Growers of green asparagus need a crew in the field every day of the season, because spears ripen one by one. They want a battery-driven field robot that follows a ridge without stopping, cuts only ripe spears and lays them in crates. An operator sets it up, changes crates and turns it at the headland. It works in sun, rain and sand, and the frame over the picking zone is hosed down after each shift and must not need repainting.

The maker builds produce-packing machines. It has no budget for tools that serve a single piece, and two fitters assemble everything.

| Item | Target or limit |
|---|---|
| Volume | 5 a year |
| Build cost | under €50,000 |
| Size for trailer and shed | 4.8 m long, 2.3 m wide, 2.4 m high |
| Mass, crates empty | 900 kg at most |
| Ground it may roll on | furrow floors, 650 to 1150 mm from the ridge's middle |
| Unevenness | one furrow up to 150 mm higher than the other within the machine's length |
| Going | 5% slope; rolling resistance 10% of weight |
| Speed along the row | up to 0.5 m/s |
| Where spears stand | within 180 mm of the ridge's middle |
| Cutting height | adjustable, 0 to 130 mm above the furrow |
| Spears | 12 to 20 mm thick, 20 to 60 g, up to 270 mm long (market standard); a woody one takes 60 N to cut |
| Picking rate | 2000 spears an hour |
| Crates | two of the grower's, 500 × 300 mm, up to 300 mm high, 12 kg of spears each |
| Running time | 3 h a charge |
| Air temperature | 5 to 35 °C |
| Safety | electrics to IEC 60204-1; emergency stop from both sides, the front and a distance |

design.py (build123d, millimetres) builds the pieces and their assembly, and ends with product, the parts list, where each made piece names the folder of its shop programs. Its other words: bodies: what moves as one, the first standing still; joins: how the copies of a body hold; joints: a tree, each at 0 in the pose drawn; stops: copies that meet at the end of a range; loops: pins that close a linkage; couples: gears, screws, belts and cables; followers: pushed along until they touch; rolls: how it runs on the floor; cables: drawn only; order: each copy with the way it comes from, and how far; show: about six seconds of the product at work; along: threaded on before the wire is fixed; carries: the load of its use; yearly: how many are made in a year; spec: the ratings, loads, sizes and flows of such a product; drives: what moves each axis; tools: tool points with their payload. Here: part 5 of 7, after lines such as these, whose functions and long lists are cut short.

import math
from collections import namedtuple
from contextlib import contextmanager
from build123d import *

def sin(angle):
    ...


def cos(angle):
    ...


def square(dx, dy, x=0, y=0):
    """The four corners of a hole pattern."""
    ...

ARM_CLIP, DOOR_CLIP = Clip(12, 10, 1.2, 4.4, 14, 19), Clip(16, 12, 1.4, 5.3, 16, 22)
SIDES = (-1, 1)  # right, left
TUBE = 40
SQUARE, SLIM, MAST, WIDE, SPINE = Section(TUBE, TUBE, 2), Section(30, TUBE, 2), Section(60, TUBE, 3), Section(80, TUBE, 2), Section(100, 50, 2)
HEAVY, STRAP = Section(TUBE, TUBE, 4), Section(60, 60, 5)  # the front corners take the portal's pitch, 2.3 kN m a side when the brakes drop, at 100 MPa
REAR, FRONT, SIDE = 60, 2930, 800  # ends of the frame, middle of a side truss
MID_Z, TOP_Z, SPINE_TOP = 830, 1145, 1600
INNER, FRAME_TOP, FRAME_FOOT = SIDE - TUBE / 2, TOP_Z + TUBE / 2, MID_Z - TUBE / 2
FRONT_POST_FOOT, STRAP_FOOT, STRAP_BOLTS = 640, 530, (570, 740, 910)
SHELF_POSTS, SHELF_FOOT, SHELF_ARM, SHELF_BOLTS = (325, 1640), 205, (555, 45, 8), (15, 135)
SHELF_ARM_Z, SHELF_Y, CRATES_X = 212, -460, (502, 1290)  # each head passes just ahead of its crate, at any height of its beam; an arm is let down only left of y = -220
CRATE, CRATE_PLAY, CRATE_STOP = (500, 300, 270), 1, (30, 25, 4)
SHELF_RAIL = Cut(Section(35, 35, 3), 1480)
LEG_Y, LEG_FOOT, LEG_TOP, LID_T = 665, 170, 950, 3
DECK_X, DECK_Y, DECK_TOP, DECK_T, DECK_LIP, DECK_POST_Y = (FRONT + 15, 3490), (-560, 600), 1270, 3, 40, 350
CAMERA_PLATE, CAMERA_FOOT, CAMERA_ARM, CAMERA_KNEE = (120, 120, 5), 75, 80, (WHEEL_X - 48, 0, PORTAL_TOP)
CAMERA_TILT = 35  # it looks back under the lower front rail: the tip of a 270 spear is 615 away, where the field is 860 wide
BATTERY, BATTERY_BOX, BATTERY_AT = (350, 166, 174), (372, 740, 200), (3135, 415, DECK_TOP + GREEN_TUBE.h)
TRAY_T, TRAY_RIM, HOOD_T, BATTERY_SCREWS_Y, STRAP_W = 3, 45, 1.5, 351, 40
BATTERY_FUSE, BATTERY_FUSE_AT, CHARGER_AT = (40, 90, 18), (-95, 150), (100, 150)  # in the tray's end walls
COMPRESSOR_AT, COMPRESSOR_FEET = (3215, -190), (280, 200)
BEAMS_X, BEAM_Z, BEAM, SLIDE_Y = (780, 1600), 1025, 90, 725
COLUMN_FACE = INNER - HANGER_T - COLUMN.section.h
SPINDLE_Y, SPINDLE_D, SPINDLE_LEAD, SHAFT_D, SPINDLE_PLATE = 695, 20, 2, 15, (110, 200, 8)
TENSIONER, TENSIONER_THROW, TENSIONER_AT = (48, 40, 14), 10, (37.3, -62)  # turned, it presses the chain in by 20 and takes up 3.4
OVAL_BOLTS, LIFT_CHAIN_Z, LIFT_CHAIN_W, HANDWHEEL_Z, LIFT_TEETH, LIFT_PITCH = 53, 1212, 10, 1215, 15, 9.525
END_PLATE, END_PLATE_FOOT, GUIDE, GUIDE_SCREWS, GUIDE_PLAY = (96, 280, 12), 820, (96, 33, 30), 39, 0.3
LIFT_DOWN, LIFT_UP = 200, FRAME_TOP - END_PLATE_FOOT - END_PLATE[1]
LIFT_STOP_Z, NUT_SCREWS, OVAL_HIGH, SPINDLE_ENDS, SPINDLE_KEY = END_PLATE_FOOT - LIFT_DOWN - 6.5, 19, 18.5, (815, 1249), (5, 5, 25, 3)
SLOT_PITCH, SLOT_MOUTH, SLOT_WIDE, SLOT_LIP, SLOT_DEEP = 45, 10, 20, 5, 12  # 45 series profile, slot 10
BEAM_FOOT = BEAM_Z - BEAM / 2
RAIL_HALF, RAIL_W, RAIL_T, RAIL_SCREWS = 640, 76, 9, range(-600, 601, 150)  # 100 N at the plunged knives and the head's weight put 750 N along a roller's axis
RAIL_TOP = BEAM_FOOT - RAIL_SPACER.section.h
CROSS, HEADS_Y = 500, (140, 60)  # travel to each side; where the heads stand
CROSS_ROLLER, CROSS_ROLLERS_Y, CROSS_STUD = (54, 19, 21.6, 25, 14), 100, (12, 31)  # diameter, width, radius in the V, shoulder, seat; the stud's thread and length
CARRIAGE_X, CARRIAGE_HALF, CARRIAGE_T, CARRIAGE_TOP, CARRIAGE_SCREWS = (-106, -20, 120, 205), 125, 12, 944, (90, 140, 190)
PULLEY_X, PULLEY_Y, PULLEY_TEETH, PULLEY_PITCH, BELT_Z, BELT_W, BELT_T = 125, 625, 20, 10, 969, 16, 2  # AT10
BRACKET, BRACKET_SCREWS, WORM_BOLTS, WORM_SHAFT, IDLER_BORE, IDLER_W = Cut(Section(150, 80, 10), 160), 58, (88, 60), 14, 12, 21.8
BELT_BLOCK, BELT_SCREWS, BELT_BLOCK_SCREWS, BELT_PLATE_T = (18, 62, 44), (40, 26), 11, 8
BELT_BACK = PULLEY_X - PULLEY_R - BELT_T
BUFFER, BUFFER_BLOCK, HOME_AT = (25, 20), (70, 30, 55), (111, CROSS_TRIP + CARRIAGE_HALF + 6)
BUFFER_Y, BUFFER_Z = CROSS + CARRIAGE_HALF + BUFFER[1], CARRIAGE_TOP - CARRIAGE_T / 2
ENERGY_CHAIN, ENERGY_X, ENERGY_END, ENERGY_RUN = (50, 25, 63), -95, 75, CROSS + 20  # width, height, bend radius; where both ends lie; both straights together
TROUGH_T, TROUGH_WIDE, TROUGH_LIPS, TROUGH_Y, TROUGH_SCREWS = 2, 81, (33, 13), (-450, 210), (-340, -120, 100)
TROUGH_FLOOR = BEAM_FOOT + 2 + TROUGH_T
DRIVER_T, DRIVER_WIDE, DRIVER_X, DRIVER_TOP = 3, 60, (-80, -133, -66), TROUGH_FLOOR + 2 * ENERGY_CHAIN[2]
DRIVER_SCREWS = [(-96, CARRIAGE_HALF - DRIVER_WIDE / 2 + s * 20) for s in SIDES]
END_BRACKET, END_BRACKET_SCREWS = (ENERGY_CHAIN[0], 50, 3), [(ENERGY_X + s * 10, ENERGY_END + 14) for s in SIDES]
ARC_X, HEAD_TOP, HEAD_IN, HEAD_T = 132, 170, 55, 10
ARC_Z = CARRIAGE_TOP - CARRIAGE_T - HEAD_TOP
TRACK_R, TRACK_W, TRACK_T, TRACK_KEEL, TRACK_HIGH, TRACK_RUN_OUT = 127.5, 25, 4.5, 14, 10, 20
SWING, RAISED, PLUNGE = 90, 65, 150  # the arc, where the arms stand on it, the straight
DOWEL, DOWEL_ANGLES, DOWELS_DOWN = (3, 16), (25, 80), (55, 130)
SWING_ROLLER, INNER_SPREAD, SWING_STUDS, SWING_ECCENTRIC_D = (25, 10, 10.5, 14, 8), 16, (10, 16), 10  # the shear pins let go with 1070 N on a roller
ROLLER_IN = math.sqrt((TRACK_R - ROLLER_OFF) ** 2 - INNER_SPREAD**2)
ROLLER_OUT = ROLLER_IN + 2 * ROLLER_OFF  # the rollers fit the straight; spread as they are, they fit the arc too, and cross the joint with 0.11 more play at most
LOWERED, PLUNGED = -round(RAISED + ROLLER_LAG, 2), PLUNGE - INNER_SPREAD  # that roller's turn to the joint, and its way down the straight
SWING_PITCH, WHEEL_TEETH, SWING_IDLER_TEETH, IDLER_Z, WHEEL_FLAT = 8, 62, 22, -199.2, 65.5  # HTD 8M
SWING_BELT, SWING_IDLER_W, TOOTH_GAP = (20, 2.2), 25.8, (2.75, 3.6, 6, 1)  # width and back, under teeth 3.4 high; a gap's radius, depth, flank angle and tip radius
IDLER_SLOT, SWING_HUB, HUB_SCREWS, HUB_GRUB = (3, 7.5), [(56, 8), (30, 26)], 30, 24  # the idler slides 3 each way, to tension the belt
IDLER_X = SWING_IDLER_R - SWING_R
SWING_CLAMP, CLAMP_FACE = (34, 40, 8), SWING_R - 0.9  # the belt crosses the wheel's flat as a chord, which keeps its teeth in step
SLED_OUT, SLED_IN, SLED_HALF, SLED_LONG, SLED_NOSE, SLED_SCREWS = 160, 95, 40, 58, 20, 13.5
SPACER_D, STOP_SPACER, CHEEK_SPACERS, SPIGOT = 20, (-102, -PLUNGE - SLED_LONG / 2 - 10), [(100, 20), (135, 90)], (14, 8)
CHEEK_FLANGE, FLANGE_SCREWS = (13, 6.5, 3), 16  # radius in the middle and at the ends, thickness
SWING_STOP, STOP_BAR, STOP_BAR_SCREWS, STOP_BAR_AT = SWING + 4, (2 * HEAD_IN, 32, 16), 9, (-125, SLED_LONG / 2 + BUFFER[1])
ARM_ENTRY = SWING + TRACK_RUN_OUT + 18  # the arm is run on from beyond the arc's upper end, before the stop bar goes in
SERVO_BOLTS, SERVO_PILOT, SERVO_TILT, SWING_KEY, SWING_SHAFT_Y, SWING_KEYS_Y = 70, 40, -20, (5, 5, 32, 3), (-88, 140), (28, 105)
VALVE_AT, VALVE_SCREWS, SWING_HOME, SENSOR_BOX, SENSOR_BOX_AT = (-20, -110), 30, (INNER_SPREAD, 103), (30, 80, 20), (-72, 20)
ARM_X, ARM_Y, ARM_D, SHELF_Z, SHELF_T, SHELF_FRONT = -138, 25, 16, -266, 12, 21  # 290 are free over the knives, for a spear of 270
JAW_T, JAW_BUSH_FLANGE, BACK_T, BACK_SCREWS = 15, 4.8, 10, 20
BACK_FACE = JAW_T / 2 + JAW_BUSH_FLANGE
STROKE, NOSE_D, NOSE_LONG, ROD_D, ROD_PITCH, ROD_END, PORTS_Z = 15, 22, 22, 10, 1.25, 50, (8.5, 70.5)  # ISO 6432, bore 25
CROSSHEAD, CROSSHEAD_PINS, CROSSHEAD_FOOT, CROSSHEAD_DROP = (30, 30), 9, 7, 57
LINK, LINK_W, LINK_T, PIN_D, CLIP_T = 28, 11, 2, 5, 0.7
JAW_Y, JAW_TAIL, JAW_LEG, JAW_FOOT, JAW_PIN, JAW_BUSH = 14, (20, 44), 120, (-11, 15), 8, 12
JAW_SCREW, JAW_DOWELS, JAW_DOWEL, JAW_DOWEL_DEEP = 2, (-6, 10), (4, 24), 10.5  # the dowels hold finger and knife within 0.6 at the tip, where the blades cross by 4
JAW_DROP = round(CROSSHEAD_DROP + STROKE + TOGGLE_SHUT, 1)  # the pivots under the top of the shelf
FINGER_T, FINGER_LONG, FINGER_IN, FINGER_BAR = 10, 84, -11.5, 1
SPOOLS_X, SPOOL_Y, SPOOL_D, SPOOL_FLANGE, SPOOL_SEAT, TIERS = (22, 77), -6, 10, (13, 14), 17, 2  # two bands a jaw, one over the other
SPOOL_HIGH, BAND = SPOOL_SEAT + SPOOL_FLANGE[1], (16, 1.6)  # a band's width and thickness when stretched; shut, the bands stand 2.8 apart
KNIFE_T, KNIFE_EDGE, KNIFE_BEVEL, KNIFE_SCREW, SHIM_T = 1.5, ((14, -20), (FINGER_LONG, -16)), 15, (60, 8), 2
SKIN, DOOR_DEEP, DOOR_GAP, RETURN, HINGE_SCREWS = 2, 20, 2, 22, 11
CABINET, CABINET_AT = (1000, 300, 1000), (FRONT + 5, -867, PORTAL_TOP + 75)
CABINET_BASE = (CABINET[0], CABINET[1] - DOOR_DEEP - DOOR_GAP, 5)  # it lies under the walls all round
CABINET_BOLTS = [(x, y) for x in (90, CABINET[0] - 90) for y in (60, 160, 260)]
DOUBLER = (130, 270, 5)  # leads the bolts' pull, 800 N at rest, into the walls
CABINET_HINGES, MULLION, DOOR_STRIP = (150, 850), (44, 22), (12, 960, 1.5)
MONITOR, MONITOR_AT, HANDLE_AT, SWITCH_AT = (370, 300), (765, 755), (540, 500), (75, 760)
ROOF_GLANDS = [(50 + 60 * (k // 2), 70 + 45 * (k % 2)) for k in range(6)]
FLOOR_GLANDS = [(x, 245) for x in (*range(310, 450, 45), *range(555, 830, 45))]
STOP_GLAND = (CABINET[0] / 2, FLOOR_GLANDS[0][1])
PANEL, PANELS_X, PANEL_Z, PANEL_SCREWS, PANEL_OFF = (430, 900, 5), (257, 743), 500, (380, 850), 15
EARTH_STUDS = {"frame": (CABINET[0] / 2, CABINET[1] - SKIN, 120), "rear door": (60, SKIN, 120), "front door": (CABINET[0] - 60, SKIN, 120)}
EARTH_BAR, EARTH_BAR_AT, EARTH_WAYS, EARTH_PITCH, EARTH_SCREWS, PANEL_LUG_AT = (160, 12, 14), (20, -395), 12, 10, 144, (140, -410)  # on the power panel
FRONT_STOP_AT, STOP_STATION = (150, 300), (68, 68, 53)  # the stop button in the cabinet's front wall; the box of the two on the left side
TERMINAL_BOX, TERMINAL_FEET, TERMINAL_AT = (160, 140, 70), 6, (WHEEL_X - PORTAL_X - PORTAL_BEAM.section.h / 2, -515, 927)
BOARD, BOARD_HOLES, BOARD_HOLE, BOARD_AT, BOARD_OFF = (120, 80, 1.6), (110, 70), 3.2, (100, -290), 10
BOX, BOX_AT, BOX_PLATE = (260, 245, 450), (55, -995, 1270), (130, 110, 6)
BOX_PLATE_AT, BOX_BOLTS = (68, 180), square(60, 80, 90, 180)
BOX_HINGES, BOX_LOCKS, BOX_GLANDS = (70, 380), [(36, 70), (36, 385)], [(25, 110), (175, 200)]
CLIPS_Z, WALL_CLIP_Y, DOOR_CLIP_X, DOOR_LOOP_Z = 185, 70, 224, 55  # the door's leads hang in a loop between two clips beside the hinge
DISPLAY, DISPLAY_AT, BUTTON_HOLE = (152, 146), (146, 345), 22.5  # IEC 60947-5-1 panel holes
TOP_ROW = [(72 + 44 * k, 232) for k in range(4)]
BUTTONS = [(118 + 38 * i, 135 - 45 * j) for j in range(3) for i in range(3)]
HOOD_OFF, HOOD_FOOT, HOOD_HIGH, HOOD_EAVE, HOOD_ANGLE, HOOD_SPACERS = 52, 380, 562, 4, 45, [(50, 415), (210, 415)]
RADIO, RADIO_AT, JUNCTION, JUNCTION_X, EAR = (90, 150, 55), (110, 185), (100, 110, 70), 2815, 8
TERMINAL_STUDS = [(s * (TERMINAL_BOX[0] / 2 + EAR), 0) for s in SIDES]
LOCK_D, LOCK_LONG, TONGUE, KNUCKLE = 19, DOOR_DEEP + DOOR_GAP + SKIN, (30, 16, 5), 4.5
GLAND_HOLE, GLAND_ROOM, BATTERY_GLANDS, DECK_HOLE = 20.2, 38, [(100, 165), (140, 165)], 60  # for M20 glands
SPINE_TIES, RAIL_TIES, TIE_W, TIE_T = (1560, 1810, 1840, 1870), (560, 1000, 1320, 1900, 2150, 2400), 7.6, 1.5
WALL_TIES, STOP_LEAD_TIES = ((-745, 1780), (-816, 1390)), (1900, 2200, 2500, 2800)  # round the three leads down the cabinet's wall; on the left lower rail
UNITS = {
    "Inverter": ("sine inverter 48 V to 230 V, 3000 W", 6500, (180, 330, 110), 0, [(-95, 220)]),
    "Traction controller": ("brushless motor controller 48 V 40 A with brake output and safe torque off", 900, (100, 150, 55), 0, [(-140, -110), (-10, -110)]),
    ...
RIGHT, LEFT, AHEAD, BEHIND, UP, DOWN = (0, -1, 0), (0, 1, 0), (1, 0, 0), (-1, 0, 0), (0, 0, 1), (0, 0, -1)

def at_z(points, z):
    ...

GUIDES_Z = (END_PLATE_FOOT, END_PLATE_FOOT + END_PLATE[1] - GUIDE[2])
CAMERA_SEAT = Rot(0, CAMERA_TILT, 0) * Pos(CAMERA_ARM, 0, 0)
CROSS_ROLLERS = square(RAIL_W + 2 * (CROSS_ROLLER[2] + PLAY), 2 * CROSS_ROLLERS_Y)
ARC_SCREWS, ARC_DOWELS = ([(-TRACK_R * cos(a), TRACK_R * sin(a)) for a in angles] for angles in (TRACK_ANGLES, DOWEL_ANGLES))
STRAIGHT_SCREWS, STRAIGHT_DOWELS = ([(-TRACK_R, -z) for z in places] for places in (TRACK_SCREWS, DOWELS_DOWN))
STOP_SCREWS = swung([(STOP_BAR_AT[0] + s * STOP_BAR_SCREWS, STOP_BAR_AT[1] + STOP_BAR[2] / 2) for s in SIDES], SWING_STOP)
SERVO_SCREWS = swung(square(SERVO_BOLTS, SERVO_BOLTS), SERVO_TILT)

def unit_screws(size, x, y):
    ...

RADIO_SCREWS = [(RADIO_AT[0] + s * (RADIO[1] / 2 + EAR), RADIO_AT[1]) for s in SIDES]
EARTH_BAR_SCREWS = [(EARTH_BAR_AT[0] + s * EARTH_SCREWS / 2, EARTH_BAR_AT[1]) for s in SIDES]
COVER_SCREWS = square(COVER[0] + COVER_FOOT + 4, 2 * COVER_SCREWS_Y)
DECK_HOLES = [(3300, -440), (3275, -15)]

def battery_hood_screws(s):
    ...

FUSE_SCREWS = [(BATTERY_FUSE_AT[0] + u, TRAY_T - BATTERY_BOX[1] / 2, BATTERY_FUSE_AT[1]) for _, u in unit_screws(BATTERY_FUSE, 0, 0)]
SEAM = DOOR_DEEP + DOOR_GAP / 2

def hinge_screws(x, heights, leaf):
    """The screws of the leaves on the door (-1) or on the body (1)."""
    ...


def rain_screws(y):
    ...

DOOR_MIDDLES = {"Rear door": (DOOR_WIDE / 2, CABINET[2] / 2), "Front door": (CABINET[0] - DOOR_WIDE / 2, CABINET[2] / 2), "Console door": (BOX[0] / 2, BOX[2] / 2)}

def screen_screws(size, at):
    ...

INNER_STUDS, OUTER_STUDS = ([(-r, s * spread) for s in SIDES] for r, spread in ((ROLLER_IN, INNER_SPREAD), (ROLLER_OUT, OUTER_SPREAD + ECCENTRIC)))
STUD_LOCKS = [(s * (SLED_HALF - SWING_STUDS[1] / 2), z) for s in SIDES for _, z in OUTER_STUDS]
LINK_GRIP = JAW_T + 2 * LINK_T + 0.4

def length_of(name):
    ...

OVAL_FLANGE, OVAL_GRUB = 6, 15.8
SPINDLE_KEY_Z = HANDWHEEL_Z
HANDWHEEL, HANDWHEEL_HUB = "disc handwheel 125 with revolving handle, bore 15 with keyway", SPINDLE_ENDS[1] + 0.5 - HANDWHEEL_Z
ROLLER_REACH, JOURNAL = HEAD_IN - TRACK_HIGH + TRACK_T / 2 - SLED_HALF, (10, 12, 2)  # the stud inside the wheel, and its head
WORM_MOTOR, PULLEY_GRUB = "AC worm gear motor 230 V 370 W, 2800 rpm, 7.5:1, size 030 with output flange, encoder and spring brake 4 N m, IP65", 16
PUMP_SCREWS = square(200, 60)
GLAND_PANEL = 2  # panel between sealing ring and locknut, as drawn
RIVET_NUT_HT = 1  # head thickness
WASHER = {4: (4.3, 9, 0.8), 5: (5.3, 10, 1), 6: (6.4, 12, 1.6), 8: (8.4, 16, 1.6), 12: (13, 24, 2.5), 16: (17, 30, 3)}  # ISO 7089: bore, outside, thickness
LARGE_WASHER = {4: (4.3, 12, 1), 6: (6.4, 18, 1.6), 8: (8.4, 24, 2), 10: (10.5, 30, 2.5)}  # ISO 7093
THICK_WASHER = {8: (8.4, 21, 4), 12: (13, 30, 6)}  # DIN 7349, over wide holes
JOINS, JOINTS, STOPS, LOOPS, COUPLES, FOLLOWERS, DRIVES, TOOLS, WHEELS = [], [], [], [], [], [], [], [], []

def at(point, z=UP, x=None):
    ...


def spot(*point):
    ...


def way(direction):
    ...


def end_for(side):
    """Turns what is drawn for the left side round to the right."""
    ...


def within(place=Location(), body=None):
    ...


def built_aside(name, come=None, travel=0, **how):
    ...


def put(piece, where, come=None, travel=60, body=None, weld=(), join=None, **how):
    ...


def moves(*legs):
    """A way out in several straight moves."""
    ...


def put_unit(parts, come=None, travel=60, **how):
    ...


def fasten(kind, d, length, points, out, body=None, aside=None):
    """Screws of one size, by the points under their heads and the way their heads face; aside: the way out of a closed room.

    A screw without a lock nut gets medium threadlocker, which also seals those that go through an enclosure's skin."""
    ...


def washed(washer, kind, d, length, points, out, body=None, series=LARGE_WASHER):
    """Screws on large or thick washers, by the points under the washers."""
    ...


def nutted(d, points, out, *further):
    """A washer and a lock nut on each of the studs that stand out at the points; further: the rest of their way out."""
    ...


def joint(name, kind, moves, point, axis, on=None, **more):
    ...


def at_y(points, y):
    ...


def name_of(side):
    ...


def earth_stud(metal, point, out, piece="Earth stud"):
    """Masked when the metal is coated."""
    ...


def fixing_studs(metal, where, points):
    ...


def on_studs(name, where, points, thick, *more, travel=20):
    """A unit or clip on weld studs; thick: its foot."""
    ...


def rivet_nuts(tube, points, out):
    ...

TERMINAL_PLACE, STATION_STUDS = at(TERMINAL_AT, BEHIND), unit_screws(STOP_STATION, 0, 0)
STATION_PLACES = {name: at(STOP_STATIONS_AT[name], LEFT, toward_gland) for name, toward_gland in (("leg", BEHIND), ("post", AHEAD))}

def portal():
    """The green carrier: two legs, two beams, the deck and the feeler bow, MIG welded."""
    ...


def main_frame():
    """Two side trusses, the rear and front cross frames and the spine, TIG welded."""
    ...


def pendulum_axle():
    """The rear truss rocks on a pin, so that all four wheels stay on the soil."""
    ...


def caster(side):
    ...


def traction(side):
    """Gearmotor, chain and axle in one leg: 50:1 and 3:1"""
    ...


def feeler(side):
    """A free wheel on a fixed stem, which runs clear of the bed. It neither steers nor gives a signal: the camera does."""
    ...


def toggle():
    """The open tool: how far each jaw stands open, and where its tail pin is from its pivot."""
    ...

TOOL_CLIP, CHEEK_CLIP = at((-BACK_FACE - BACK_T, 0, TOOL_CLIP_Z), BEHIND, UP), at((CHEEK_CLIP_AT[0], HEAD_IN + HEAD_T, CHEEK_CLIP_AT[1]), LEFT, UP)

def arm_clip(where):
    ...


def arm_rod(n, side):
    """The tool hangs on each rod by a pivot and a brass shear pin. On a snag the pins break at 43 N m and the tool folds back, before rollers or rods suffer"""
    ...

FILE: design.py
def tool(n):
    """One cylinder spreads a toggle, which shuts both jaws.

    At 6 bar the knives meet a spear of 20 with 70 N and shut with 100. Each of the four bands presses with 7 to 14 N;
    their two tiers hold a spear in line with 220 to 430 N mm, where the swing asks 90 of a thin one and 240 of the heaviest."""
    opening, (u, v) = toggle()
    rod, sole = f"rod {n}", -JAW_LEG - FINGER_T
    shelf = put("Tool shelf", Pos(0, 0, -SHELF_T))
    cylinder = put_unit([("Jaw cylinder", Location()), ("Jaw piston", Location(), rod)], UP, 60)
    put("Cylinder nut", at((0, 0, -SHELF_T), DOWN, LEFT), DOWN, 50)  # tightened with the ports held to the rear
    put("Rod nut", Pos(0, 0, CROSSHEAD[1] - CROSSHEAD_FOOT - CROSSHEAD_DROP), DOWN, 25, rod)
    put("Crosshead", at((-JAW_T / 2, 0, -CROSSHEAD_DROP), AHEAD), DOWN, 25, rod)
    joint(f"grip {n}", "slide", rod, (0, 0, 0), DOWN, range=[0, STROKE])
    DRIVES.append({"joint": f"grip {n}", "by": cylinder, "rated": 205, "peak": 295, "speed": 150})  # rated: 70% of the push at 6 bar
    TOOLS.append({"on": shelf, "at": spot(sum(SPOOLS_X) / 2, 0, sole - JAW_DROP), "payload_kg": 0.06})
    jaw_frames = {s: Pos(0, s * JAW_Y, -JAW_DROP) * Rot(s * opening, 0, 0) for s in SIDES}
    for s in SIDES:
        jaw, link = f"{name_of(s)} jaw {n}", f"{name_of(s)} link {n}"
        with within(jaw_frames[s], jaw), built_aside(jaw, (0, s, 0), 60):
            lever = put("Jaw lever", at((-s * JAW_T / 2, 0, 0), (s, 0, 0), DOWN))
            put("Jaw bush", at((0.1 - BACK_FACE, 0, 0), AHEAD), BEHIND, 25, join=(lever, "press"))
            dowels = put_unit([("Jaw dowel", at((0, s * y, JAW_DOWEL_DEEP - JAW_LEG), DOWN)) for y in JAW_DOWELS], DOWN, 15)
            JOINS.extend([dowel, lever, "press"] for dowel in dowels)
            put("Finger", at((0, 0, sole + FINGER_T * (s < 0)), (0, 0, s)), DOWN, 20)
            if s < 0:  # the lower knife passes under the upper one
                put("Knife shim", at((0, 0, sole), DOWN), DOWN, 20)
            under = sole - KNIFE_T - SHIM_T * (s < 0)
            put("Knife", at((0, 0, under + KNIFE_T * (s < 0)), (0, 0, s)), DOWN, 20)
            fasten("Button screw", 6, 25, [(0, s * JAW_SCREW, under)], DOWN)
            fasten("Button screw", 5, 10, [(KNIFE_SCREW[0], s * KNIFE_SCREW[1], under)], DOWN)
            posts, tiers = [(x, s * SPOOL_Y) for x in SPOOLS_X], [k * SPOOL_HIGH - JAW_LEG for k in range(TIERS)]
            for z in tiers:
                put_unit([("Band spool", at(p, DOWN)) for p in at_z(posts, z + SPOOL_HIGH)], UP, 10)
            fasten("Screw", 5, 70, at_z(posts, tiers[-1] + SPOOL_HIGH), UP)
            for z in tiers:
                put("Gripping band", Pos(*posts[0], z + SPOOL_SEAT / 2), in_place="wound")
        pins = [(s * CROSSHEAD_PINS, -CROSSHEAD_DROP), (s * (JAW_Y + u), v - JAW_DROP)]
        along = (0, pins[1][0] - pins[0][0], pins[1][1] - pins[0][1])
        with within(body=link):
            for k in SIDES:
                put("Toggle link", at((k * (JAW_T + LINK_T + 0.2) / 2 - LINK_T / 2, *pins[0]), AHEAD, along), (k, 0, 0), 15)
            for y, z in pins:
                put("Link pin", at((-LINK_GRIP / 2 - 1.5, y, z), AHEAD), BEHIND, 30)
                put("Pin clip", at((LINK_GRIP / 2 + 0.025, y, z), AHEAD, UP), DOWN, 10)
        joint(link, "hinge", link, (0, *pins[0]), AHEAD, rod)
        joint(jaw, "hinge", jaw, (0, s * JAW_Y, -JAW_DROP), AHEAD)
        LOOPS.append({"between": [link, jaw], "at": spot(0, *pins[1]), "axis": way(AHEAD)})
    put("Tool back", at((-BACK_FACE - BACK_T, 0, -SHELF_T), AHEAD), BEHIND, 30)
    fasten("Screw", 5, 25, [(-BACK_FACE - BACK_T / 2, s * BACK_SCREWS, 0) for s in SIDES], UP)
    for s in SIDES:
        put("Jaw pivot", at((20 - BACK_FACE, s * JAW_Y, -JAW_DROP), AHEAD), AHEAD, 35)
        arm_rod(n, s)
    arm_clip(TOOL_CLIP)


def swing_arm(n):
    with within(Pos(ARM_X, 0, SHELF_Z)):
        tool(n)
    sled = put("Swing carriage", Pos(0, 0, -SLED_LONG / 2), UP, 20)
    fasten("Screw", 8, 80, [(ARM_X, s * ARM_Y, SLED_LONG / 2) for s in SIDES], UP)
    for s in SIDES:
        out = (0, s, 0)
        for p in at_y(INNER_STUDS, s * SLED_HALF):
            put_unit([("Swing roller stud", at(p, out)), ("Swing roller", at(p, out), f"roller {n}" if s > 0 and p[2] > 0 else None)], out, 15)
        eccentrics = put_unit([("Swing eccentric", at(p, out, (s * k, 0, 0))) for k, p in zip(SIDES, at_y(OUTER_STUDS, s * SLED_HALF))], out, 20)
    fasten("Set screw", 5, 5, [(-ROLLER_OUT - SWING_ECCENTRIC_D / 2 - 5, y, z) for y, z in STUD_LOCKS], BEHIND)  # tightened when the eccentrics are set on the straight
    return sled, eccentrics[0]


def chain_end(sheet, z, thick):
    """An end bracket of the energy chain, on the top of a sheet."""
    clinched(5, at_z(END_BRACKET_SCREWS, z), DOWN, sheet, thick)
    put("Chain bracket", Pos(ENERGY_X, ENERGY_END, z), UP, 10)
    fasten("Button screw", 5, 8, at_z(END_BRACKET_SCREWS, z + END_BRACKET[2]), UP)


def oval_bearing(where, body, through=0):
    """through: the thickness of a slotted plate, under which its screws have nuts."""
    put_unit([("Oval bearing", where), ("Oval bearing ring", where, body)], (where * Pos(*UP)).position - where.position, 90)
    with within(where):
        bolts = [(s * OVAL_BOLTS / 2, 0) for s in SIDES]
        fasten("Screw", 6, 25 if through else 16, at_z(bolts, OVAL_FLANGE), UP)
        if through:
            nutted(6, at_z(bolts, -through), DOWN, (0, -200, 0), (0, 0, 600))
        fasten("Set screw", 4, 4, [(0, SHAFT_D / 2 + 4, OVAL_GRUB)], LEFT, body)


SERVO_PLACE = Rot(0, SERVO_TILT, 0) * at((0, HEAD_IN + HEAD_T, 0), LEFT)  # its motor slants up, clear of the next crate


def cheek_flanges(x, z):
    """The two flanges that hold a bar between the cheeks, one at each end."""
    for s in SIDES:
        with within(at((x, s * (HEAD_IN + HEAD_T), z), (0, s, 0))):
            put("Cheek flange", Location(), UP, 10)
            fasten("Screw", 6, 25, [(0, 0, CHEEK_FLANGE[2])], UP)
            fasten("Button screw", 5, 10, [(0, k * FLANGE_SCREWS, CHEEK_FLANGE[2]) for k in SIDES], UP)


def head(n):
    """Two cheeks with their tracks, the belt that pulls the arm's carriage along them, and the cross carriage on top."""
    arm, wheel, idle, outside, raised = f"arm {n}", f"swing wheel {n}", f"swing idler {n}", HEAD_IN + HEAD_T, Rot(0, RAISED, 0)
    tracks = {}
    for s in SIDES[::-1]:
        inward = (0, -s, 0)
        with built_aside(f"{name_of(s)} cheek {n}", RIGHT if s < 0 else None, 30):
            cheek = put("Motor cheek" if s > 0 else "Bearing cheek", at((0, outside if s > 0 else -HEAD_IN, 0), RIGHT))
            dowels = put_unit([("Track dowel", at(p, inward)) for p in at_y(ARC_DOWELS + STRAIGHT_DOWELS, s * (HEAD_IN + DOWEL[1] / 2))], inward, 20)
            JOINS.extend([dowel, cheek, "press"] for dowel in dowels)
            tracks[s] = [put(f"{name_of(s).title()} {kind} track", Location(), inward, 20) for kind in ("arc", "straight")]
            fasten("Screw", 4, 20, at_y(ARC_SCREWS + STRAIGHT_SCREWS, s * (HEAD_IN - TRACK_HIGH)), inward)
        if s > 0:
            put_unit([("Cheek spacer", at(p, LEFT)) for p in at_y(CHEEK_SPACERS, -HEAD_IN - SPIGOT[1])], RIGHT, 20)
    for s in SIDES:
        washed("Spacer washer", "Screw", 8, 20, at_y(CHEEK_SPACERS, s * outside), (0, s, 0), series=THICK_WASHER)
    with built_aside(arm, (-cos(ARM_ENTRY), 0, sin(ARM_ENTRY)), 200, turn={"at": spot(0, 0, 0), "axis": LEFT, "angle": ARM_ENTRY - RAISED}), within(raised, arm):
        sled, leading = swing_arm(n)
    with built_aside(f"swing stop {n}", UP, 90), within(Rot(0, SWING_STOP, 0) * at((STOP_BAR_AT[0], 0, STOP_BAR_AT[1]), UP, LEFT)):
        put("Stop bar", Location())
        buffer = put("End buffer", at((0, 0, 0), DOWN), DOWN, 15)
    for s in SIDES:
        fasten("Screw", 6, 25, at_y(STOP_SCREWS, s * outside), (0, s, 0))
    stop = put("Head spacer", at(*at_y([STOP_SPACER], -HEAD_IN), LEFT), DOWN, 70)
    cheek_flanges(*STOP_SPACER)
    with within(raised, wheel):
        with built_aside(wheel, DOWN, 420):
            large = put("Swing wheel", at((0, SWING_BELT[0] / 2, 0), RIGHT))
            put("Swing hub", at((0, SWING_BELT[0] / 2, 0), LEFT), LEFT, 20)
            fasten("Screw", 5, 20, at_y(square(HUB_SCREWS, HUB_SCREWS), SWING_BELT[0] / 2 + SWING_HUB[0][1]), LEFT)
        with built_aside(f"swing shaft {n}", LEFT, 170):
            put("Swing shaft", at((0, SWING_SHAFT_Y[0], 0), LEFT))
            put("Swing key", at((SHAFT_D / 2 - SWING_KEY[3], SWING_KEYS_Y[0], 0), AHEAD), AHEAD, 10)
        fasten("Set screw", 6, 8, [(0, SWING_BELT[0] / 2 + HUB_GRUB, -SHAFT_D / 2 - 8)], DOWN)
        put("Swing key", at((SHAFT_D / 2 - SWING_KEY[3], SWING_KEYS_Y[1], 0), AHEAD), AHEAD, 10)
    oval_bearing(at((0, -outside, 0), RIGHT, UP), wheel)
    servo = put_unit([("Swing servo", SERVO_PLACE), ("Swing servo hub", raised * at((0, outside, 0), LEFT), wheel)], LEFT, 90)
    fasten("Screw", 5, 16, at_y(SERVO_SCREWS, outside + 8), LEFT)
    with within(Pos(IDLER_X, 0, IDLER_Z)):
        with built_aside(idle, DOWN, 70):
            put("Idler axle", at((0, -HEAD_IN, 0), LEFT))
            small = put("Swing idler", at((0, 0, 0), LEFT), LEFT, 80, idle)
            for s in SIDES:
                put("Idler sleeve", at((0, s * (SWING_IDLER_W / 2 + 0.1), 0), (0, s, 0)), (0, s, 0), 50)
        cheek_flanges(0, 0)
        joint(idle, "hinge", idle, (0, 0, 0), LEFT)
    belt = put("Swing belt", at((0, 0, 0), RIGHT, (IDLER_X, 0, IDLER_Z)), in_place="wound")  # endless: it is laid on before the wheel's shaft and the idler go in
    with within(raised, arm):
        clamp = put("Swing belt plate", at((SWING_CLAMP[2] - CLAMP_FACE, 0, 0), BEHIND, UP), **moves((0, 31, 0), (0, 0, -48), (380, 0, 0)))
        fasten("Screw", 5, 90, [(-SLED_OUT, s * SLED_SCREWS, 0) for s in SIDES], BEHIND)
    put("Jaw valve", at((VALVE_AT[0], outside, VALVE_AT[1]), LEFT), LEFT, 20)
    fasten("Screw", 4, 25, [(VALVE_AT[0] + s * VALVE_SCREWS / 2, outside + 18, VALVE_AT[1]) for s in SIDES], LEFT)
    cased("Sensor box", SENSOR_BOX, at((SENSOR_BOX_AT[0], outside, SENSOR_BOX_AT[1]), LEFT))
    arm_clip(CHEEK_CLIP)
    put("Proximity switch", at((SWING_HOME[0], HEAD_IN, SWING_HOME[1]), LEFT), LEFT, 20)
    put("Switch nut", at((SWING_HOME[0], outside, SWING_HOME[1]), LEFT), LEFT, 50)
    with within(Pos(-ARC_X, 0, -ARC_Z)):
        with built_aside(f"cross carriage {n}", UP, 20):
            carriage = put("Cross carriage", Pos(0, 0, CARRIAGE_TOP - CARRIAGE_T))
            belt_block = put("Belt block", at((BELT_BACK - BELT_BLOCK[0], 0, CARRIAGE_TOP), AHEAD), UP, 20)
            fasten("Screw", 5, 25, [(BELT_BACK - BELT_BLOCK[0] / 2, s * BELT_BLOCK_SCREWS, CARRIAGE_TOP - CARRIAGE_T) for s in SIDES], DOWN)
        fasten("Screw", 5, 25, [(x, s * (HEAD_IN + HEAD_T / 2), CARRIAGE_TOP) for x in CARRIAGE_SCREWS for s in SIDES], UP)
        put_unit([("Cross eccentric" if p[0] > 0 else "Cross roller", at(p)) for p in at_z(CROSS_ROLLERS, CARRIAGE_TOP)], UP, 40)
        nutted(CROSS_STUD[0], at_z(CROSS_ROLLERS, CARRIAGE_TOP - CARRIAGE_T), DOWN)
        with built_aside(f"chain driver {n}", BEHIND, 40):
            chain_end(put("Chain driver", Pos(0, 0, CARRIAGE_TOP)), DRIVER_TOP, DRIVER_T)
        fasten("Screw", 5, 12, at_z(DRIVER_SCREWS, CARRIAGE_TOP + DRIVER_T), UP)
    # The track is one path, the arc and then its tangent. One inner roller runs along it exactly; the arm hangs on that roller's stud,
    # and tilts about it as the leading rollers cross the joint. The same servo and belt drive both stretches, and the wheel turns on
    # by 98 degrees for the plunge (290 N rated, 830 mm/s); here the wheel and the drive are tied to the turn only
    roller = f"roller {n}"
    swing = joint(f"swing {n}", "turn-slide", roller, (0, 0, 0), DOWN, about=LEFT, range={"turn": [LOWERED, SWING_STOP - RAISED], "slide": [0, PLUNGED]}, after={f"swing {n}.turn": LOWERED}, holds_by=servo)
    with within(raised):
        tilt = joint(f"tilt {n}", "hinge", arm, (-ROLLER_IN, SLED_HALF + ROLLER_REACH, INNER_SPREAD), LEFT, roller, range=[-1, 10])
    FOLLOWERS.append({"joint": tilt, "between": [leading, *tracks[1]], "toward": -1})
    joint(wheel, "hinge", wheel, (0, 0, 0), LEFT)
    STOPS.append({"joint": swing + ".slide", "at": PLUNGED, "between": [sled, stop]})
    STOPS.append({"joint": swing + ".turn", "at": SWING_STOP - RAISED, "between": [sled, buffer]})  # the rollers still have 7 degrees of track
    COUPLES.append({"follows": wheel, "drive": swing + ".turn", "ratio": 1, "between": [large, clamp], "belt": belt})
    COUPLES.append({"follows": idle, "drive": wheel, "between": [small, large], "belt": belt})
    DRIVES.append({"joint": swing + ".turn", "by": servo, "rated": 23, "peak": 60, "speed": 600, "brake": True})  # 1.27 N m x 20 x 0.9
    return carriage, belt_block

def cross_axis(n, head_y):
    """A beam with its V rail, belt and head, hung between two hangers on spindles that a chain ties together."""
    beam, carrier, pulley, idle = f"beam {n}", f"head {n}", f"cross pulley {n}", f"cross idler {n}"
    spindle_bodies, screws, guides, slot_z = {s: f"{name_of(s)} spindle {n}" for s in SIDES}, {}, {}, BEAM_Z + SLOT_PITCH / 2
    joint(f"lift {n}", "slide", beam, (0, 0, BEAM_Z), UP, range=[-LIFT_DOWN, LIFT_UP])
    with within(body=beam), built_aside(beam, DOWN, 800):
        put("Cross beam", Pos(0, 0, BEAM_Z))
        put("Rail spacer", at((0, -RAIL_HALF, (BEAM_FOOT + RAIL_TOP) / 2), UP, LEFT), DOWN, 20)
        put("V rail", Pos(0, 0, RAIL_TOP), DOWN, 20)
        fasten("Screw", 8, 35, [(0, y, RAIL_TOP - RAIL_T) for y in RAIL_SCREWS], DOWN)
        trough_screws = [(-BEAM / 2, y, BEAM_Z - SLOT_PITCH / 2) for y in TROUGH_SCREWS]
        put_unit([("Slot nut", at(p, BEHIND)) for p in trough_screws], RIGHT, 850)
        trough = put("Chain trough", Pos(0, 0, TROUGH_FLOOR - TROUGH_T), BEHIND, 20)
        fasten("Screw", 8, 12, [Vector(p) - Vector(TROUGH_T, 0, 0) for p in trough_screws], BEHIND)
        chain_end(trough, TROUGH_FLOOR, TROUGH_T)
        joint(f"cross {n}", "slide", carrier, (BELT_BACK, head_y, BELT_Z), LEFT, range=[-CROSS - head_y, CROSS - head_y])
        with within(Pos(ARC_X, head_y, ARC_Z), carrier), built_aside(carrier, LEFT, 950):
            carriage, belt_block = head(n)
        for s in SIDES:
            with within(end_for(s)):
                middle, foot = BUFFER_Y + BUFFER_BLOCK[1] / 2, BEAM_FOOT - BUFFER_BLOCK[2]
                put_unit([("Slot nut", at((k * SLOT_PITCH / 2, middle, BEAM_FOOT), DOWN, LEFT)) for k in SIDES], LEFT, 150)
                put("Buffer block", Pos(0, middle, foot), DOWN, 20)
                fasten("Screw", 8, 65, [(k * SLOT_PITCH / 2, middle, foot) for k in SIDES], DOWN)
                buffer = put("End buffer", at((0, BUFFER_Y, BUFFER_Z), RIGHT), RIGHT, 15)
            STOPS.append({"joint": f"cross {n}", "at": s * CROSS - head_y, "between": [carriage, buffer]})
            for k in SIDES:
                put("Slot nut", at((BEAM / 2, s * (PULLEY_Y + k * BRACKET_SCREWS), slot_z), AHEAD), (0, s, 0), 180)
            put("Idler bracket" if s > 0 else "Motor bracket", at((BEAM / 2, s * PULLEY_Y + BRACKET.length / 2, BEAM_FOOT), UP, RIGHT), AHEAD, 20)
            fasten("Screw", 8, 20, [(BEAM / 2 + BRACKET.section.wall, s * PULLEY_Y + k * BRACKET_SCREWS, slot_z) for k in SIDES], AHEAD)
            put("Proximity switch", Pos(HOME_AT[0], s * HOME_AT[1], CARRIAGE_TOP + 2), DOWN, 60)
            put("Switch nut", at((HOME_AT[0], s * HOME_AT[1], BEAM_FOOT), DOWN), DOWN, 40)
        with within(Pos(PULLEY_X, -PULLEY_Y, 0)):
            where = Pos(0, 0, BEAM_FOOT + BRACKET.section.wall)
            motor = put_unit([("Cross motor", where), ("Cross motor shaft", where, pulley)], UP, 60)
            fasten("Screw", 6, 20, at_z(square(*WORM_BOLTS), BEAM_FOOT), DOWN)
            driver = put("Cross pulley", at((0, 0, BELT_Z), DOWN), DOWN, 40, pulley)
            fasten("Set screw", 6, 10, [(0, -WORM_SHAFT / 2 - 10, BELT_Z - PULLEY_GRUB)], RIGHT, pulley)
            joint(pulley, "hinge", pulley, (0, 0, BELT_Z), UP)
        with within(Pos(PULLEY_X, PULLEY_Y, 0)):
            follower = put("Cross idler", Pos(0, 0, BELT_Z), DOWN, 20, idle)
            put("Idler stud", Pos(0, 0, BEAM_FOOT - IDLER_W - 8.2), DOWN, 40)
            joint(idle, "hinge", idle, (0, 0, BELT_Z), UP)
        belt = put("Cross belt", at((PULLEY_X, -PULLEY_Y, BELT_Z), UP, LEFT), in_place="wound")  # tensioned by sliding the idler's bracket in its slot
        with within(Pos(BELT_BACK + BELT_T, head_y, BELT_Z), carrier):
            put("Cross belt plate", at((BELT_PLATE_T, 0, 0), BEHIND), UP, 50)
            fasten("Screw", 4, 25, [(BELT_PLATE_T, y, z) for y, z in square(*BELT_SCREWS)], AHEAD)
        for s in SIDES:
            with within(end_for(s)):
                screws[s] = put_unit([("Lift spindle", Pos(0, SPINDLE_Y, 0), spindle_bodies[s]), ("Lift nut", Pos(0, SPINDLE_Y, BEAM_Z + BEAM / 2))], UP, 270)
                fasten("Screw", 5, 16, [(0, SPINDLE_Y + k * NUT_SCREWS, BEAM_Z + BEAM / 2 + 8) for k in SIDES], UP)
                put("Lift shim", at((0, SLIDE_Y, BEAM_Z), RIGHT), LEFT, 20)
                with built_aside(f"{name_of(s)} slide {n}", LEFT, 20):
                    put("Lift slide", at((0, SLIDE_Y + END_PLATE[2], BEAM_Z), RIGHT))
                    guides[s] = [put("Lift guide", Pos(0, SLIDE_Y + END_PLATE[2], z), LEFT, 20) for z in GUIDES_Z]
                    fasten("Screw", 6, 30, [(k * GUIDE_SCREWS, SLIDE_Y, z + GUIDE[2] / 2) for k in SIDES for z in GUIDES_Z], RIGHT)
                fasten("Screw", 8, 25, at_y(square(SLOT_PITCH, SLOT_PITCH, 0, BEAM_Z), SLIDE_Y + END_PLATE[2]), LEFT)
    sprockets = {}
    for s in SIDES:
        with within(end_for(s)):
            (stop,) = fasten("Screw", 8, 12, [(0, COLUMN_FACE, LIFT_STOP_Z)], RIGHT)
            oval_bearing(Pos(0, SPINDLE_Y, FRAME_TOP + SPINDLE_PLATE[2]), spindle_bodies[s], SPINDLE_PLATE[2])
            if s > 0:
                with within(Pos(TENSIONER_AT[0], SPINDLE_Y + TENSIONER_AT[1], FRAME_TOP + SPINDLE_PLATE[2])):
                    put("Chain tensioner", Pos(TENSIONER_THROW, 0, 0), UP, 20)
                    put("Washer M8", Pos(0, 0, length_of("Chain tensioner")), UP, 10)
                    fasten("Screw", 8, 60, [(0, 0, length_of("Chain tensioner") + WASHER[8][2])], UP)
            with within(Pos(0, SPINDLE_Y, 0), spindle_bodies[s]):
                put("Spindle key", at((SHAFT_D / 2 - SPINDLE_KEY[3], 0, SPINDLE_KEY_Z), AHEAD, UP), AHEAD, 10)
                sprockets[s] = put("Lift sprocket", at((0, 0, LIFT_CHAIN_Z), DOWN), UP, 60)
                put_unit([("Handwheel", Pos(0, 0, HANDWHEEL_Z)), ("Handwheel handle", Pos(0, s * -56, HANDWHEEL_Z + 47))], UP, 40)
                washed("Spindle washer", "Screw", 6, 12, [(0, 0, HANDWHEEL_Z + HANDWHEEL_HUB)], UP)
            joint(spindle_bodies[s], "hinge", spindle_bodies[s], (0, SPINDLE_Y, LIFT_CHAIN_Z), UP)
    lift_chain = put("Lift chain", at((0, -SPINDLE_Y, LIFT_CHAIN_Z), UP, LEFT), in_place="threaded")
    next(j for j in JOINTS if j["name"] == f"lift {n}")["holds_by"] = screws[-1]  # lead angle 1.9 degrees against 5.9 of friction
    STOPS.append({"joint": f"lift {n}", "at": -LIFT_DOWN, "between": [guides[1][0], stop]})
    COUPLES.append({"follows": spindle_bodies[-1], "drive": f"lift {n}", "ratio": -360 / SPINDLE_LEAD, "between": screws[-1], "unit": True})
    COUPLES.append({"follows": spindle_bodies[1], "drive": spindle_bodies[-1], "between": [sprockets[1], sprockets[-1]], "belt": lift_chain})
    COUPLES.append({"follows": pulley, "drive": f"cross {n}", "ratio": -360 / (PULLEY_TEETH * PULLEY_PITCH), "between": [driver, belt_block], "belt": belt})
    COUPLES.append({"follows": idle, "drive": pulley, "between": [follower, driver], "belt": belt})
    DRIVES.append({"joint": f"cross {n}", "by": motor, "rated": 240, "peak": 480, "speed": 1240, "brake": True})  # 1.26 N m x 7.5 x 0.82 on a radius of 32


def crate_shelf():
    arm_x, post_y, top = [x - TUBE / 2 for x in SHELF_POSTS], -SIDE - TUBE, SHELF_ARM_Z + SHELF_ARM[1]
    with built_aside("shelf", BEHIND, 30):
        arms = [put("Shelf arm", at((x - SHELF_ARM[2], post_y, SHELF_ARM_Z), AHEAD), AHEAD if x > arm_x[0] else None) for x in arm_x]
        wall, reach = SHELF_RAIL.section.wall, CRATE[0] / 2 + CRATE_PLAY
        middle, half = CRATES_X[0] - reach - CRATE_STOP[2] + SHELF_RAIL.length / 2, CRATE[1] / 2 + wall + CRATE_PLAY
        rails = [put("Shelf rail", at((middle + s * SHELF_RAIL.length / 2, SHELF_Y + s * half, top), UP, (-s, 0, 0)), UP, weld=arms) for s in SIDES]
        for s, rail in zip(SIDES, rails):
            for x, k in [(x, k) for x in CRATES_X for k in SIDES]:
                put("Crate stop", at((x + k * reach, SHELF_Y + s * (half - wall - CRATE_STOP[0] / 2), top + wall + CRATE_STOP[1] / 2), (k, 0, 0)), UP, 40, weld=[rail])
    for x in arm_x:
        fasten("Bolt", 8, 60, [(x - SHELF_ARM[2], post_y, SHELF_ARM_Z + z) for z in SHELF_BOLTS], BEHIND)
        put_unit([("Nut M8", at((x + TUBE, post_y, SHELF_ARM_Z + z), AHEAD)) for z in SHELF_BOLTS], AHEAD, 20)
    for x in CRATES_X[::-1]:
        crate = put("Crate", Pos(x, SHELF_Y, top + SHELF_RAIL.section.wall), **moves((0, 0, 40), (0, 120, 0), (-1950, 0, 0)))
        JOINS.extend([crate, rail, "rests"] for rail in rails)


def gland(point, out, wall, by_door=True, aside=15):
    """A cable gland; in an enclosure its locknut comes in by the door."""
    how = moves(tuple(Vector(out) * -100), (aside, 0, 0), (0, -350, 0)) if by_door else {"come": DOWN, "travel": 10}
    with within(at(point, out)):
        put_unit([(name, Location()) for name in ("Gland", "Gland seal", "Gland dome nut")], UP, 15)
        put("Gland locknut", Pos(0, 0, GLAND_PANEL - wall), **how)


def cased(name, size, where, screw=8):
    with within(where):
        put(name, Location(), UP, 20)
        fasten("Screw", 5, screw, at_z(unit_screws(size, 0, 0), 2), UP)


def clinched(d, points, inward, sheet, wall=SKIN, kind="Clinch"):
    """Self-clinching nuts on the inside of a sheet, by the points on its outside; blind ones where they open into a sealed room."""
    nuts = put_unit([(f"{kind} nut M{d}", at(Vector(p) + Vector(inward) * wall, inward)) for p in points], inward, 5)
    JOINS.extend([nut, sheet, "press"] for nut in nuts)  # the sheet flows into the nut's groove


def bolted(length, points, over, under):
    """M6 screws down through a foot and the sheet that it stands on, with lock nuts."""
    fasten("Screw", 6, length, at_z(points, over), UP)
    put_unit([("Nut M6", at(p, DOWN)) for p in at_z(points, under)], DOWN, 12)


def deck_equipment(deck, tray, spine):
    for p in at_z(DECK_HOLES, DECK_TOP):
        put("Deck grommet", Pos(*p), UP, 12, join=(deck, "snap"))
    with within(Pos(*BATTERY_AT)):
        for p in at_y(BATTERY_GLANDS, -BATTERY_BOX[1] / 2):
            gland(p, RIGHT, TRAY_T, by_door=False)
        for s in SIDES:
            clinched(5, battery_hood_screws(s), (-s, 0, 0), tray, HOOD_T + TRAY_T)
        clinched(5, FUSE_SCREWS, RIGHT, tray, TRAY_T)
        cased("Battery fuse", BATTERY_FUSE, at((BATTERY_FUSE_AT[0], TRAY_T - BATTERY_BOX[1] / 2, BATTERY_FUSE_AT[1]), LEFT, UP))
        with within(at((CHARGER_AT[0], BATTERY_BOX[1] / 2, CHARGER_AT[1]), LEFT)):
            put("Charging socket", Location(), UP, 25)
            put("Gland locknut", Pos(0, 0, GLAND_PANEL - TRAY_T), DOWN, 25)
        for k in range(4):
            put("Battery", Pos(0, (k - 1.5) * (BATTERY[1] + 0.5), TRAY_T), UP, 220, join=(tray, "rests"))
        put("Battery strap", Pos(0, 0, TRAY_T), UP, 220)
        bolted(14, [(0, s * BATTERY_SCREWS_Y) for s in SIDES], TRAY_T + SKIN, 0)
        put("Battery hood", Location(), UP, 220)
        for s in SIDES:
            fasten("Button screw", 5, 8, battery_hood_screws(s), (s, 0, 0))
    with within(Pos(*COMPRESSOR_AT, DECK_TOP)):
        put("Air receiver", Location(), UP, 40)
        bolted(16, square(*COMPRESSOR_FEET), 4, -DECK_T)
        pump = put("Air pump", Location(), UP, 40)
        put("Regulator knob", Pos(0, -72, 245), UP, 30, join=(pump, "press"))
        fasten("Screw", 6, 10, at_z(PUMP_SCREWS, 199), UP)
        put("Compressor cover", Location(), UP, 370)
        bolted(14, COVER_SCREWS, HOOD_T, -DECK_T)
    with within(Pos(*CAMERA_KNEE) * CAMERA_SEAT):
        put("Depth camera", Location(), (sin(CAMERA_TILT), 0, -cos(CAMERA_TILT)), 200)
        put("Camera screw", Pos(0, 0, CAMERA_PLATE[2]), **moves((0, 0, 150), (800 * cos(CAMERA_TILT), 0, 800 * sin(CAMERA_TILT))))
    with within(at((JUNCTION_X, -SPINE.h / 2, SPINE_TOP - SPINE.w / 2), RIGHT, UP)):
        rivet_nuts(spine, at_z(unit_screws(JUNCTION, 0, 0), 0), UP)
        cased("Junction box", JUNCTION, Pos(0, 0, RIVET_NUT_HT), 16)
    on_studs("Terminal box", TERMINAL_PLACE, TERMINAL_STUDS, TERMINAL_FEET, travel=150)
    for where in STATION_PLACES.values():
        on_studs("Stop station", where, STATION_STUDS, 2, ("Station button", Pos(0, 0, STOP_STATION[2])))


def control(piece, x, z):
    put(piece, at((x, 0, z), RIGHT), RIGHT, 20)
    put("Contact block", at((x, SKIN, z), LEFT), LEFT, 20)


def lock(name, pieces, x, z):
    """A quarter-turn lock; its tongue reaches behind the enclosure's rim."""
    where = at((x, 0, z), RIGHT)
    unit = put_unit([(pieces[0], where), *[(piece, where, name) for piece in pieces[1:]]], RIGHT, 35)[:2]
    with within(at((x, 0, z), LEFT)):
        put("Lock nut", at((0, 0, SKIN), UP, LEFT), UP, 35)
        put("Lock tongue", at((0, 0, LOCK_LONG + TONGUE[2]), DOWN), UP, 10, name)
        washed("Tongue washer", "Screw", 4, 12, [(0, 0, LOCK_LONG + TONGUE[2])], UP, name)
    return {joint(name, "hinge", name, (x, 0, z), RIGHT, range=[0, 90], holds_by=unit): 90}


def screen(piece, size, middle):
    JOINS.append([*put_unit([(name, at((middle[0], 0, middle[1]), RIGHT)) for name in (piece, piece + " glass")], RIGHT, 50), "glue"])
    fasten("Screw", 3, 8, at_y(screen_screws(size, middle), SKIN), LEFT)


def door_place(name):
    return at((DOOR_MIDDLES[name][0], 0, DOOR_MIDDLES[name][1]), LEFT)


def hinges(leaf, x, heights, out, after):
    for z in heights:
        where = at((x, SEAM, z), out)
        put_unit([("Hinge frame leaf", where), ("Hinge door leaf", where, leaf)], out, 20)
    for side, body in ((1, None), (-1, leaf)):
        fasten("Button screw", 4, 8, hinge_screws(x + 2 * out[0], heights, side), out, body)
    return {joint(leaf, "hinge", leaf, (x + KNUCKLE * out[0], SEAM, heights[0]), (0, 0, out[0]), range=[0, 180], after=after, holds_by="hand"): 90}


@contextmanager
def sealed_door(name, seal, hinge_x, heights):
    """A door with its hinges' nuts; its seal is stuck on when all welding is done."""
    leaf = put(name, door_place(name))
    clinched(4, hinge_screws(hinge_x, heights, -1), BEHIND if hinge_x else AHEAD, leaf)
    yield leaf
    put(seal, door_place(name) * Pos(0, 0, SKIN), LEFT, 70, join=(leaf, "glue"))


def roof_place(size):
    return at((size[0], 0, size[2]), DOWN, BEHIND)


def cabinet():
    """Sealed, without a fan: 210 W of losses warm its 3 m2 of skin by 13 K."""
    wide, deep, high = CABINET
    panel_y = deep - SKIN - PANEL_OFF
    with built_aside("cabinet", UP, 30):
        wall = put("Cabinet wall", Location())
        for x, inward in ((0, AHEAD), (wide, BEHIND)):
            clinched(4, hinge_screws(x, CABINET_HINGES, 1), inward, wall, kind="Blind")
        clinched(5, rain_screws(deep), RIGHT, wall, kind="Blind")
        for x in PANELS_X:
            for p in at_y(square(*PANEL_SCREWS, x, PANEL_Z), deep - SKIN):
                put("Panel boss", at(p, RIGHT), RIGHT, 30, weld=[wall])
        with built_aside("cabinet floor", DOWN, 60):
            floor = put("Cabinet floor", Location(), weld=[wall])
            for where in (Pos(0, 0, SKIN), at((wide, 0, SKIN + DOUBLER[2]), DOWN, BEHIND)):
                put("Floor doubler", where, UP, 20, weld=[floor, wall])
        ends = [floor, put("Cabinet roof", roof_place(CABINET), UP, weld=[wall])]
        earth_stud(wall, EARTH_STUDS["frame"], RIGHT)
        put("Mullion", Pos(wide / 2, DOOR_DEEP + DOOR_GAP, RETURN), RIGHT, weld=ends)
    put_unit([("Floor washer", Pos(*p)) for p in at_z(CABINET_BOLTS, SKIN + DOUBLER[2])], **moves((0, 0, 100), (0, -350, 0)))
    fasten("Bolt", 8, 25, at_z(CABINET_BOLTS, SKIN + DOUBLER[2] + LARGE_WASHER[8][2]), UP, aside=(0, -350, 0))
    put_unit([("Nut M8", at(p, DOWN)) for p in at_z(CABINET_BOLTS, -CABINET_BASE[2])], **moves((0, 0, -30), (0, -350, 0)))
    for x, y in ROOF_GLANDS:
        gland((x, y, high), UP, SKIN)
    for x, y in FLOOR_GLANDS:
        gland((x, y, 0), DOWN, SKIN)
    gland((*STOP_GLAND, 0), DOWN, SKIN, aside=MULLION[0])
    for number, (name, x) in enumerate(zip(("Power panel", "Control panel"), PANELS_X)):
        with within(at((x, panel_y, PANEL_Z), RIGHT) * Pos(0, 0, PANEL[2])):
            with built_aside(name.lower(), UP, 320):
                put(name, Pos(0, 0, -PANEL[2]))
                for unit, (_, _, size, panel, spots) in UNITS.items():
                    for p in spots * (panel == number):
                        cased(unit, size, Pos(*p))
                put("Earth lug", at((*PANEL_LUG_AT, 0), UP, LEFT), UP, 10)
                fasten("Screw", 6, 8, [(*PANEL_LUG_AT, 1)], UP)
                if number == 0:
                    put("Earth bar", Pos(*EARTH_BAR_AT), UP, 20)
                    fasten("Screw", 5, 8, at_z(EARTH_BAR_SCREWS, 3), UP)
                    put_unit([("Board standoff", Pos(*p)) for p in square(*BOARD_HOLES, *BOARD_AT)], UP, 10)
                    put("Driver board", Pos(*BOARD_AT, BOARD_OFF), UP, 10)
                    fasten("Screw", 3, 8, at_z(square(*BOARD_HOLES, *BOARD_AT), BOARD_OFF + BOARD[2]), UP)
            fasten("Screw", 6, 12, at_z(square(*PANEL_SCREWS), 0), UP)
    put_unit([(name, at((0, *SWITCH_AT), BEHIND)) for name in ("Main switch plate", "Main switch knob")], BEHIND, 20)
    put("Isolator", at((SKIN, *SWITCH_AT), AHEAD), AHEAD, 20)
    with within(at((wide, *FRONT_STOP_AT), UP, LEFT)):
        control("Stop button", 0, 0)
    put("Rain cover", Location(), UP, 60)
    fasten("Button screw", 5, 8, rain_screws(deep + HOOD_T), LEFT)
    with within(body="rear door"), built_aside("rear door", RIGHT, 40), sealed_door("Rear door", "Cabinet seal", 0, CABINET_HINGES) as leaf:
        earth_stud(leaf, EARTH_STUDS["rear door"], LEFT)
        put("Door strip", at((wide / 2, DOOR_DEEP, high / 2), LEFT), LEFT, 20, weld=[leaf])
    with within(body="front door"), built_aside("front door", **moves((16, 0, 0), (0, -60, 0))):
        with sealed_door("Front door", "Cabinet seal", wide, CABINET_HINGES) as leaf:
            earth_stud(leaf, EARTH_STUDS["front door"], LEFT)
        screen("Monitor", MONITOR, MONITOR_AT)
        unlocked = lock("door handle", ("Door handle", "Door handle lever", "Door key"), *HANDLE_AT)
    opened = hinges("front door", wide, CABINET_HINGES, AHEAD, unlocked)
    hinges("rear door", 0, CABINET_HINGES, BEHIND, unlocked | opened)


WALL_CLIP, LEAF_CLIP = at((BOX[0] - SKIN, WALL_CLIP_Y, CLIPS_Z), BEHIND, LEFT), at((DOOR_CLIP_X, SKIN, CLIPS_Z), LEFT, BEHIND)


def door_clip(sheet, where):
    stud = [(DOOR_CLIP.reach, 0)]
    fixing_studs(sheet, where, stud)
    on_studs("Door clip", where, stud, 2 * DOOR_CLIP.thick + 0.2)


def console():
    wide, deep, high = BOX
    with built_aside("console", UP, 30):
        wall = put("Console wall", Location())
        walls = [wall, put("Console side", Location(), AHEAD, weld=[wall])]
        clinched(4, hinge_screws(wide, BOX_HINGES, 1), BEHIND, walls[1], kind="Blind")
        clinched(5, at_z(RADIO_SCREWS, high), DOWN, put("Console roof", roof_place(BOX), UP, weld=walls), kind="Blind")
        put("Console floor", Location(), DOWN, weld=walls)
        door_clip(walls[1], WALL_CLIP)
    fasten("Screw", 6, 8, at_z(BOX_BOLTS, SKIN), UP, aside=(0, -350, 0))
    for x, y in BOX_GLANDS:
        gland((x, y, 0), DOWN, SKIN)
    cased("Radio receiver", RADIO, at((*RADIO_AT, high), UP, LEFT))
    for p in at_y(HOOD_SPACERS, deep):
        put("Hood spacer", at(p, LEFT), LEFT, 20)
    fasten("Screw", 6, 12, at_y(HOOD_SPACERS, deep - SKIN), RIGHT)
    with within(body="console door"), built_aside("console door", **moves((17, 0, 0), (0, -60, 0))), sealed_door("Console door", "Console seal", wide, BOX_HINGES) as leaf:
        door_clip(leaf, LEAF_CLIP)
        screen("Display", DISPLAY, DISPLAY_AT)
        lower, upper = (lock(name, ("Door lock", "Door lock insert"), *p) for name, p in zip(("lower lock", "upper lock"), BOX_LOCKS))
        for piece, p in zip(("Control switch", "Stop button", "Selector", "Selector"), TOP_ROW):
            control(piece, *p)
        for k, p in enumerate(BUTTONS):
            control("Green button" if k in (1, 2) else "Selector" if k % 3 == 1 else "Black button", *p)
    hinges("console door", wide, BOX_HINGES, AHEAD, lower | upper)
    put("Console hood", Location(), UP, 200)
    fasten("Screw", 6, 12, at_y(HOOD_SPACERS, deep + HOOD_OFF + HOOD_T), LEFT)


deck, battery_tray = portal()
with built_aside("main frame", BEHIND, 60):
    spine, side_rails = main_frame()
washed("Strap washer", "Bolt", 12, 90, [(FRONT - STRAP.h, s * LEG_Y, z) for s in SIDES for z in STRAP_BOLTS], BEHIND, series=THICK_WASHER)
pendulum_axle()
for side in SIDES:
    caster(side)
    traction(side)
    feeler(side)
for number, (beam_x, head_y) in enumerate(zip(BEAMS_X, HEADS_Y), 1):
    with within(Pos(beam_x, 0, 0)):
        cross_axis(number, head_y)
deck_equipment(deck, battery_tray, spine)
with within(Pos(*CABINET_AT)):
    cabinet()
with within(Pos(*BOX_AT)):
    console()
for tie_x in SPINE_TIES:
    put("Spine tie", Pos(tie_x, 0, SPINE_TOP - SPINE.w / 2), in_place="tied", join=(spine, "tie"))
for tie_x in RAIL_TIES:
    put("Rail tie", Pos(tie_x, -SIDE, TOP_Z), in_place="tied", join=(side_rails[-1][1], "tie"))
for tie_x in STOP_LEAD_TIES:
    put("Lead tie", Pos(tie_x, SIDE, MID_Z), in_place="tied", join=(side_rails[1][0], "tie"))
for tie_y, tie_z in WALL_TIES:
    put("Bundle tie", at((CABINET_AT[0] - 22, tie_y, tie_z), LEFT, UP), in_place="tied")
crate_shelf()


# ---- Cables and air lines
#
# 48 V, 110 A peak: four batteries in series > battery fuse 150 A > isolator > main fuse 125 A; two 25 mm2 leads. The charging socket lies behind the battery fuse.
#     Behind the main fuse: the converter and the precharge unit, on a 16 A breaker. Behind the contactor: the inverter, and both traction controllers on 40 A breakers.
#     On reset the safety relay starts the precharge: 10 ohm across the open contactor, 5 A at most. At 90% of the battery's voltage it closes the contactor, on 125 A at most.
# 230 V, 13 A: inverter > residual current breaker 16 A > two servo drives (2.8 A, 8 A peak), two frequency inverters (2.5 A), compressor (3 A); 1.5 mm2 with earth.
#     The earth bar has one clamp for each wire: the inverter's neutral, the cabinet's wall, each door, each panel, the 230 V cables, and a 6 mm2 wire to a stud on the portal.
#     A second stud there bonds the stainless frame (IEC 60204-1, 8.2). Beams and heads are earthed through their motors' flanges, masked when anodised.
# 24 V, 20 A: converter > branch fuses: computer with monitor 6 A; safety relay with contactor and driver board 4 A; PLC, buttons, touch panel and each head's sensors 2 A.
# Air, 6 bar: compressor > manifold in the junction box > valve on each head > jaw cylinder; 6 mm tube.
#
# Traction motor, its encoder and brake (2): its traction controller, one hybrid cable with 4 mm2 cores.
# Cross motor (2): its frequency inverter, black cable on the right rail, with two cores from the inverter's brake output; its encoder and limit switches: green cable.
# Swing servo, its encoder and brake (2): its servo drive, hybrid cable along the spine; the brake is fed by the driver board.
# Jaw valve (2): driver board > junction box > sensor box; the swing's home switch and the reed switches return that way to the PLC.
#     The arm's two air tubes and its reed lead run as one loop from a clip on the cheek to a clip on the tool: 490 long, and the clips are 375 apart at most.
#     Each head's three leads hang from the spine with slack for the lift, and run through an energy chain behind the beam, tied to the comb at both its ends.
# Dump valve: driver board, own lead; without current it vents the jaws' air.
# Camera: computer, USB 3.0 with supply. Touch panel: PLC, green fieldbus cable. Buttons: PLC, grey cable, which also takes the stop channels of console and radio receiver to the safety relay.
# Four stop buttons (console, cabinet's front, left leg, left side) and the radio stop: two channels in series > safety relay, which drops the contactor,
#     the torque of all six drives, their six spring brakes and the compressor's dump valve, and waits for the reset button. The two on the left meet in the terminal box.
# A cable of several cores is drawn as one, and ends on a unit's terminal row or a contact block

CABLES = []
BLACK_LEAD, GREY_LEAD, GREEN_LEAD, RED_LEAD, BLUE_LEAD, EARTH_LEAD = (f"{colour} rubber" for colour in ("black", "#b4b8b8", "#3f9460", "#b02020", "#2f62b8", "#a8c020"))
HANGS = 600  # bend radius of a cable that hangs free


def on(body, points, place=Location(), bend=0):
    """Corners of a cable's way, on one body."""
    return [(body, (place * Pos(*p)).position, bend) for p in points]
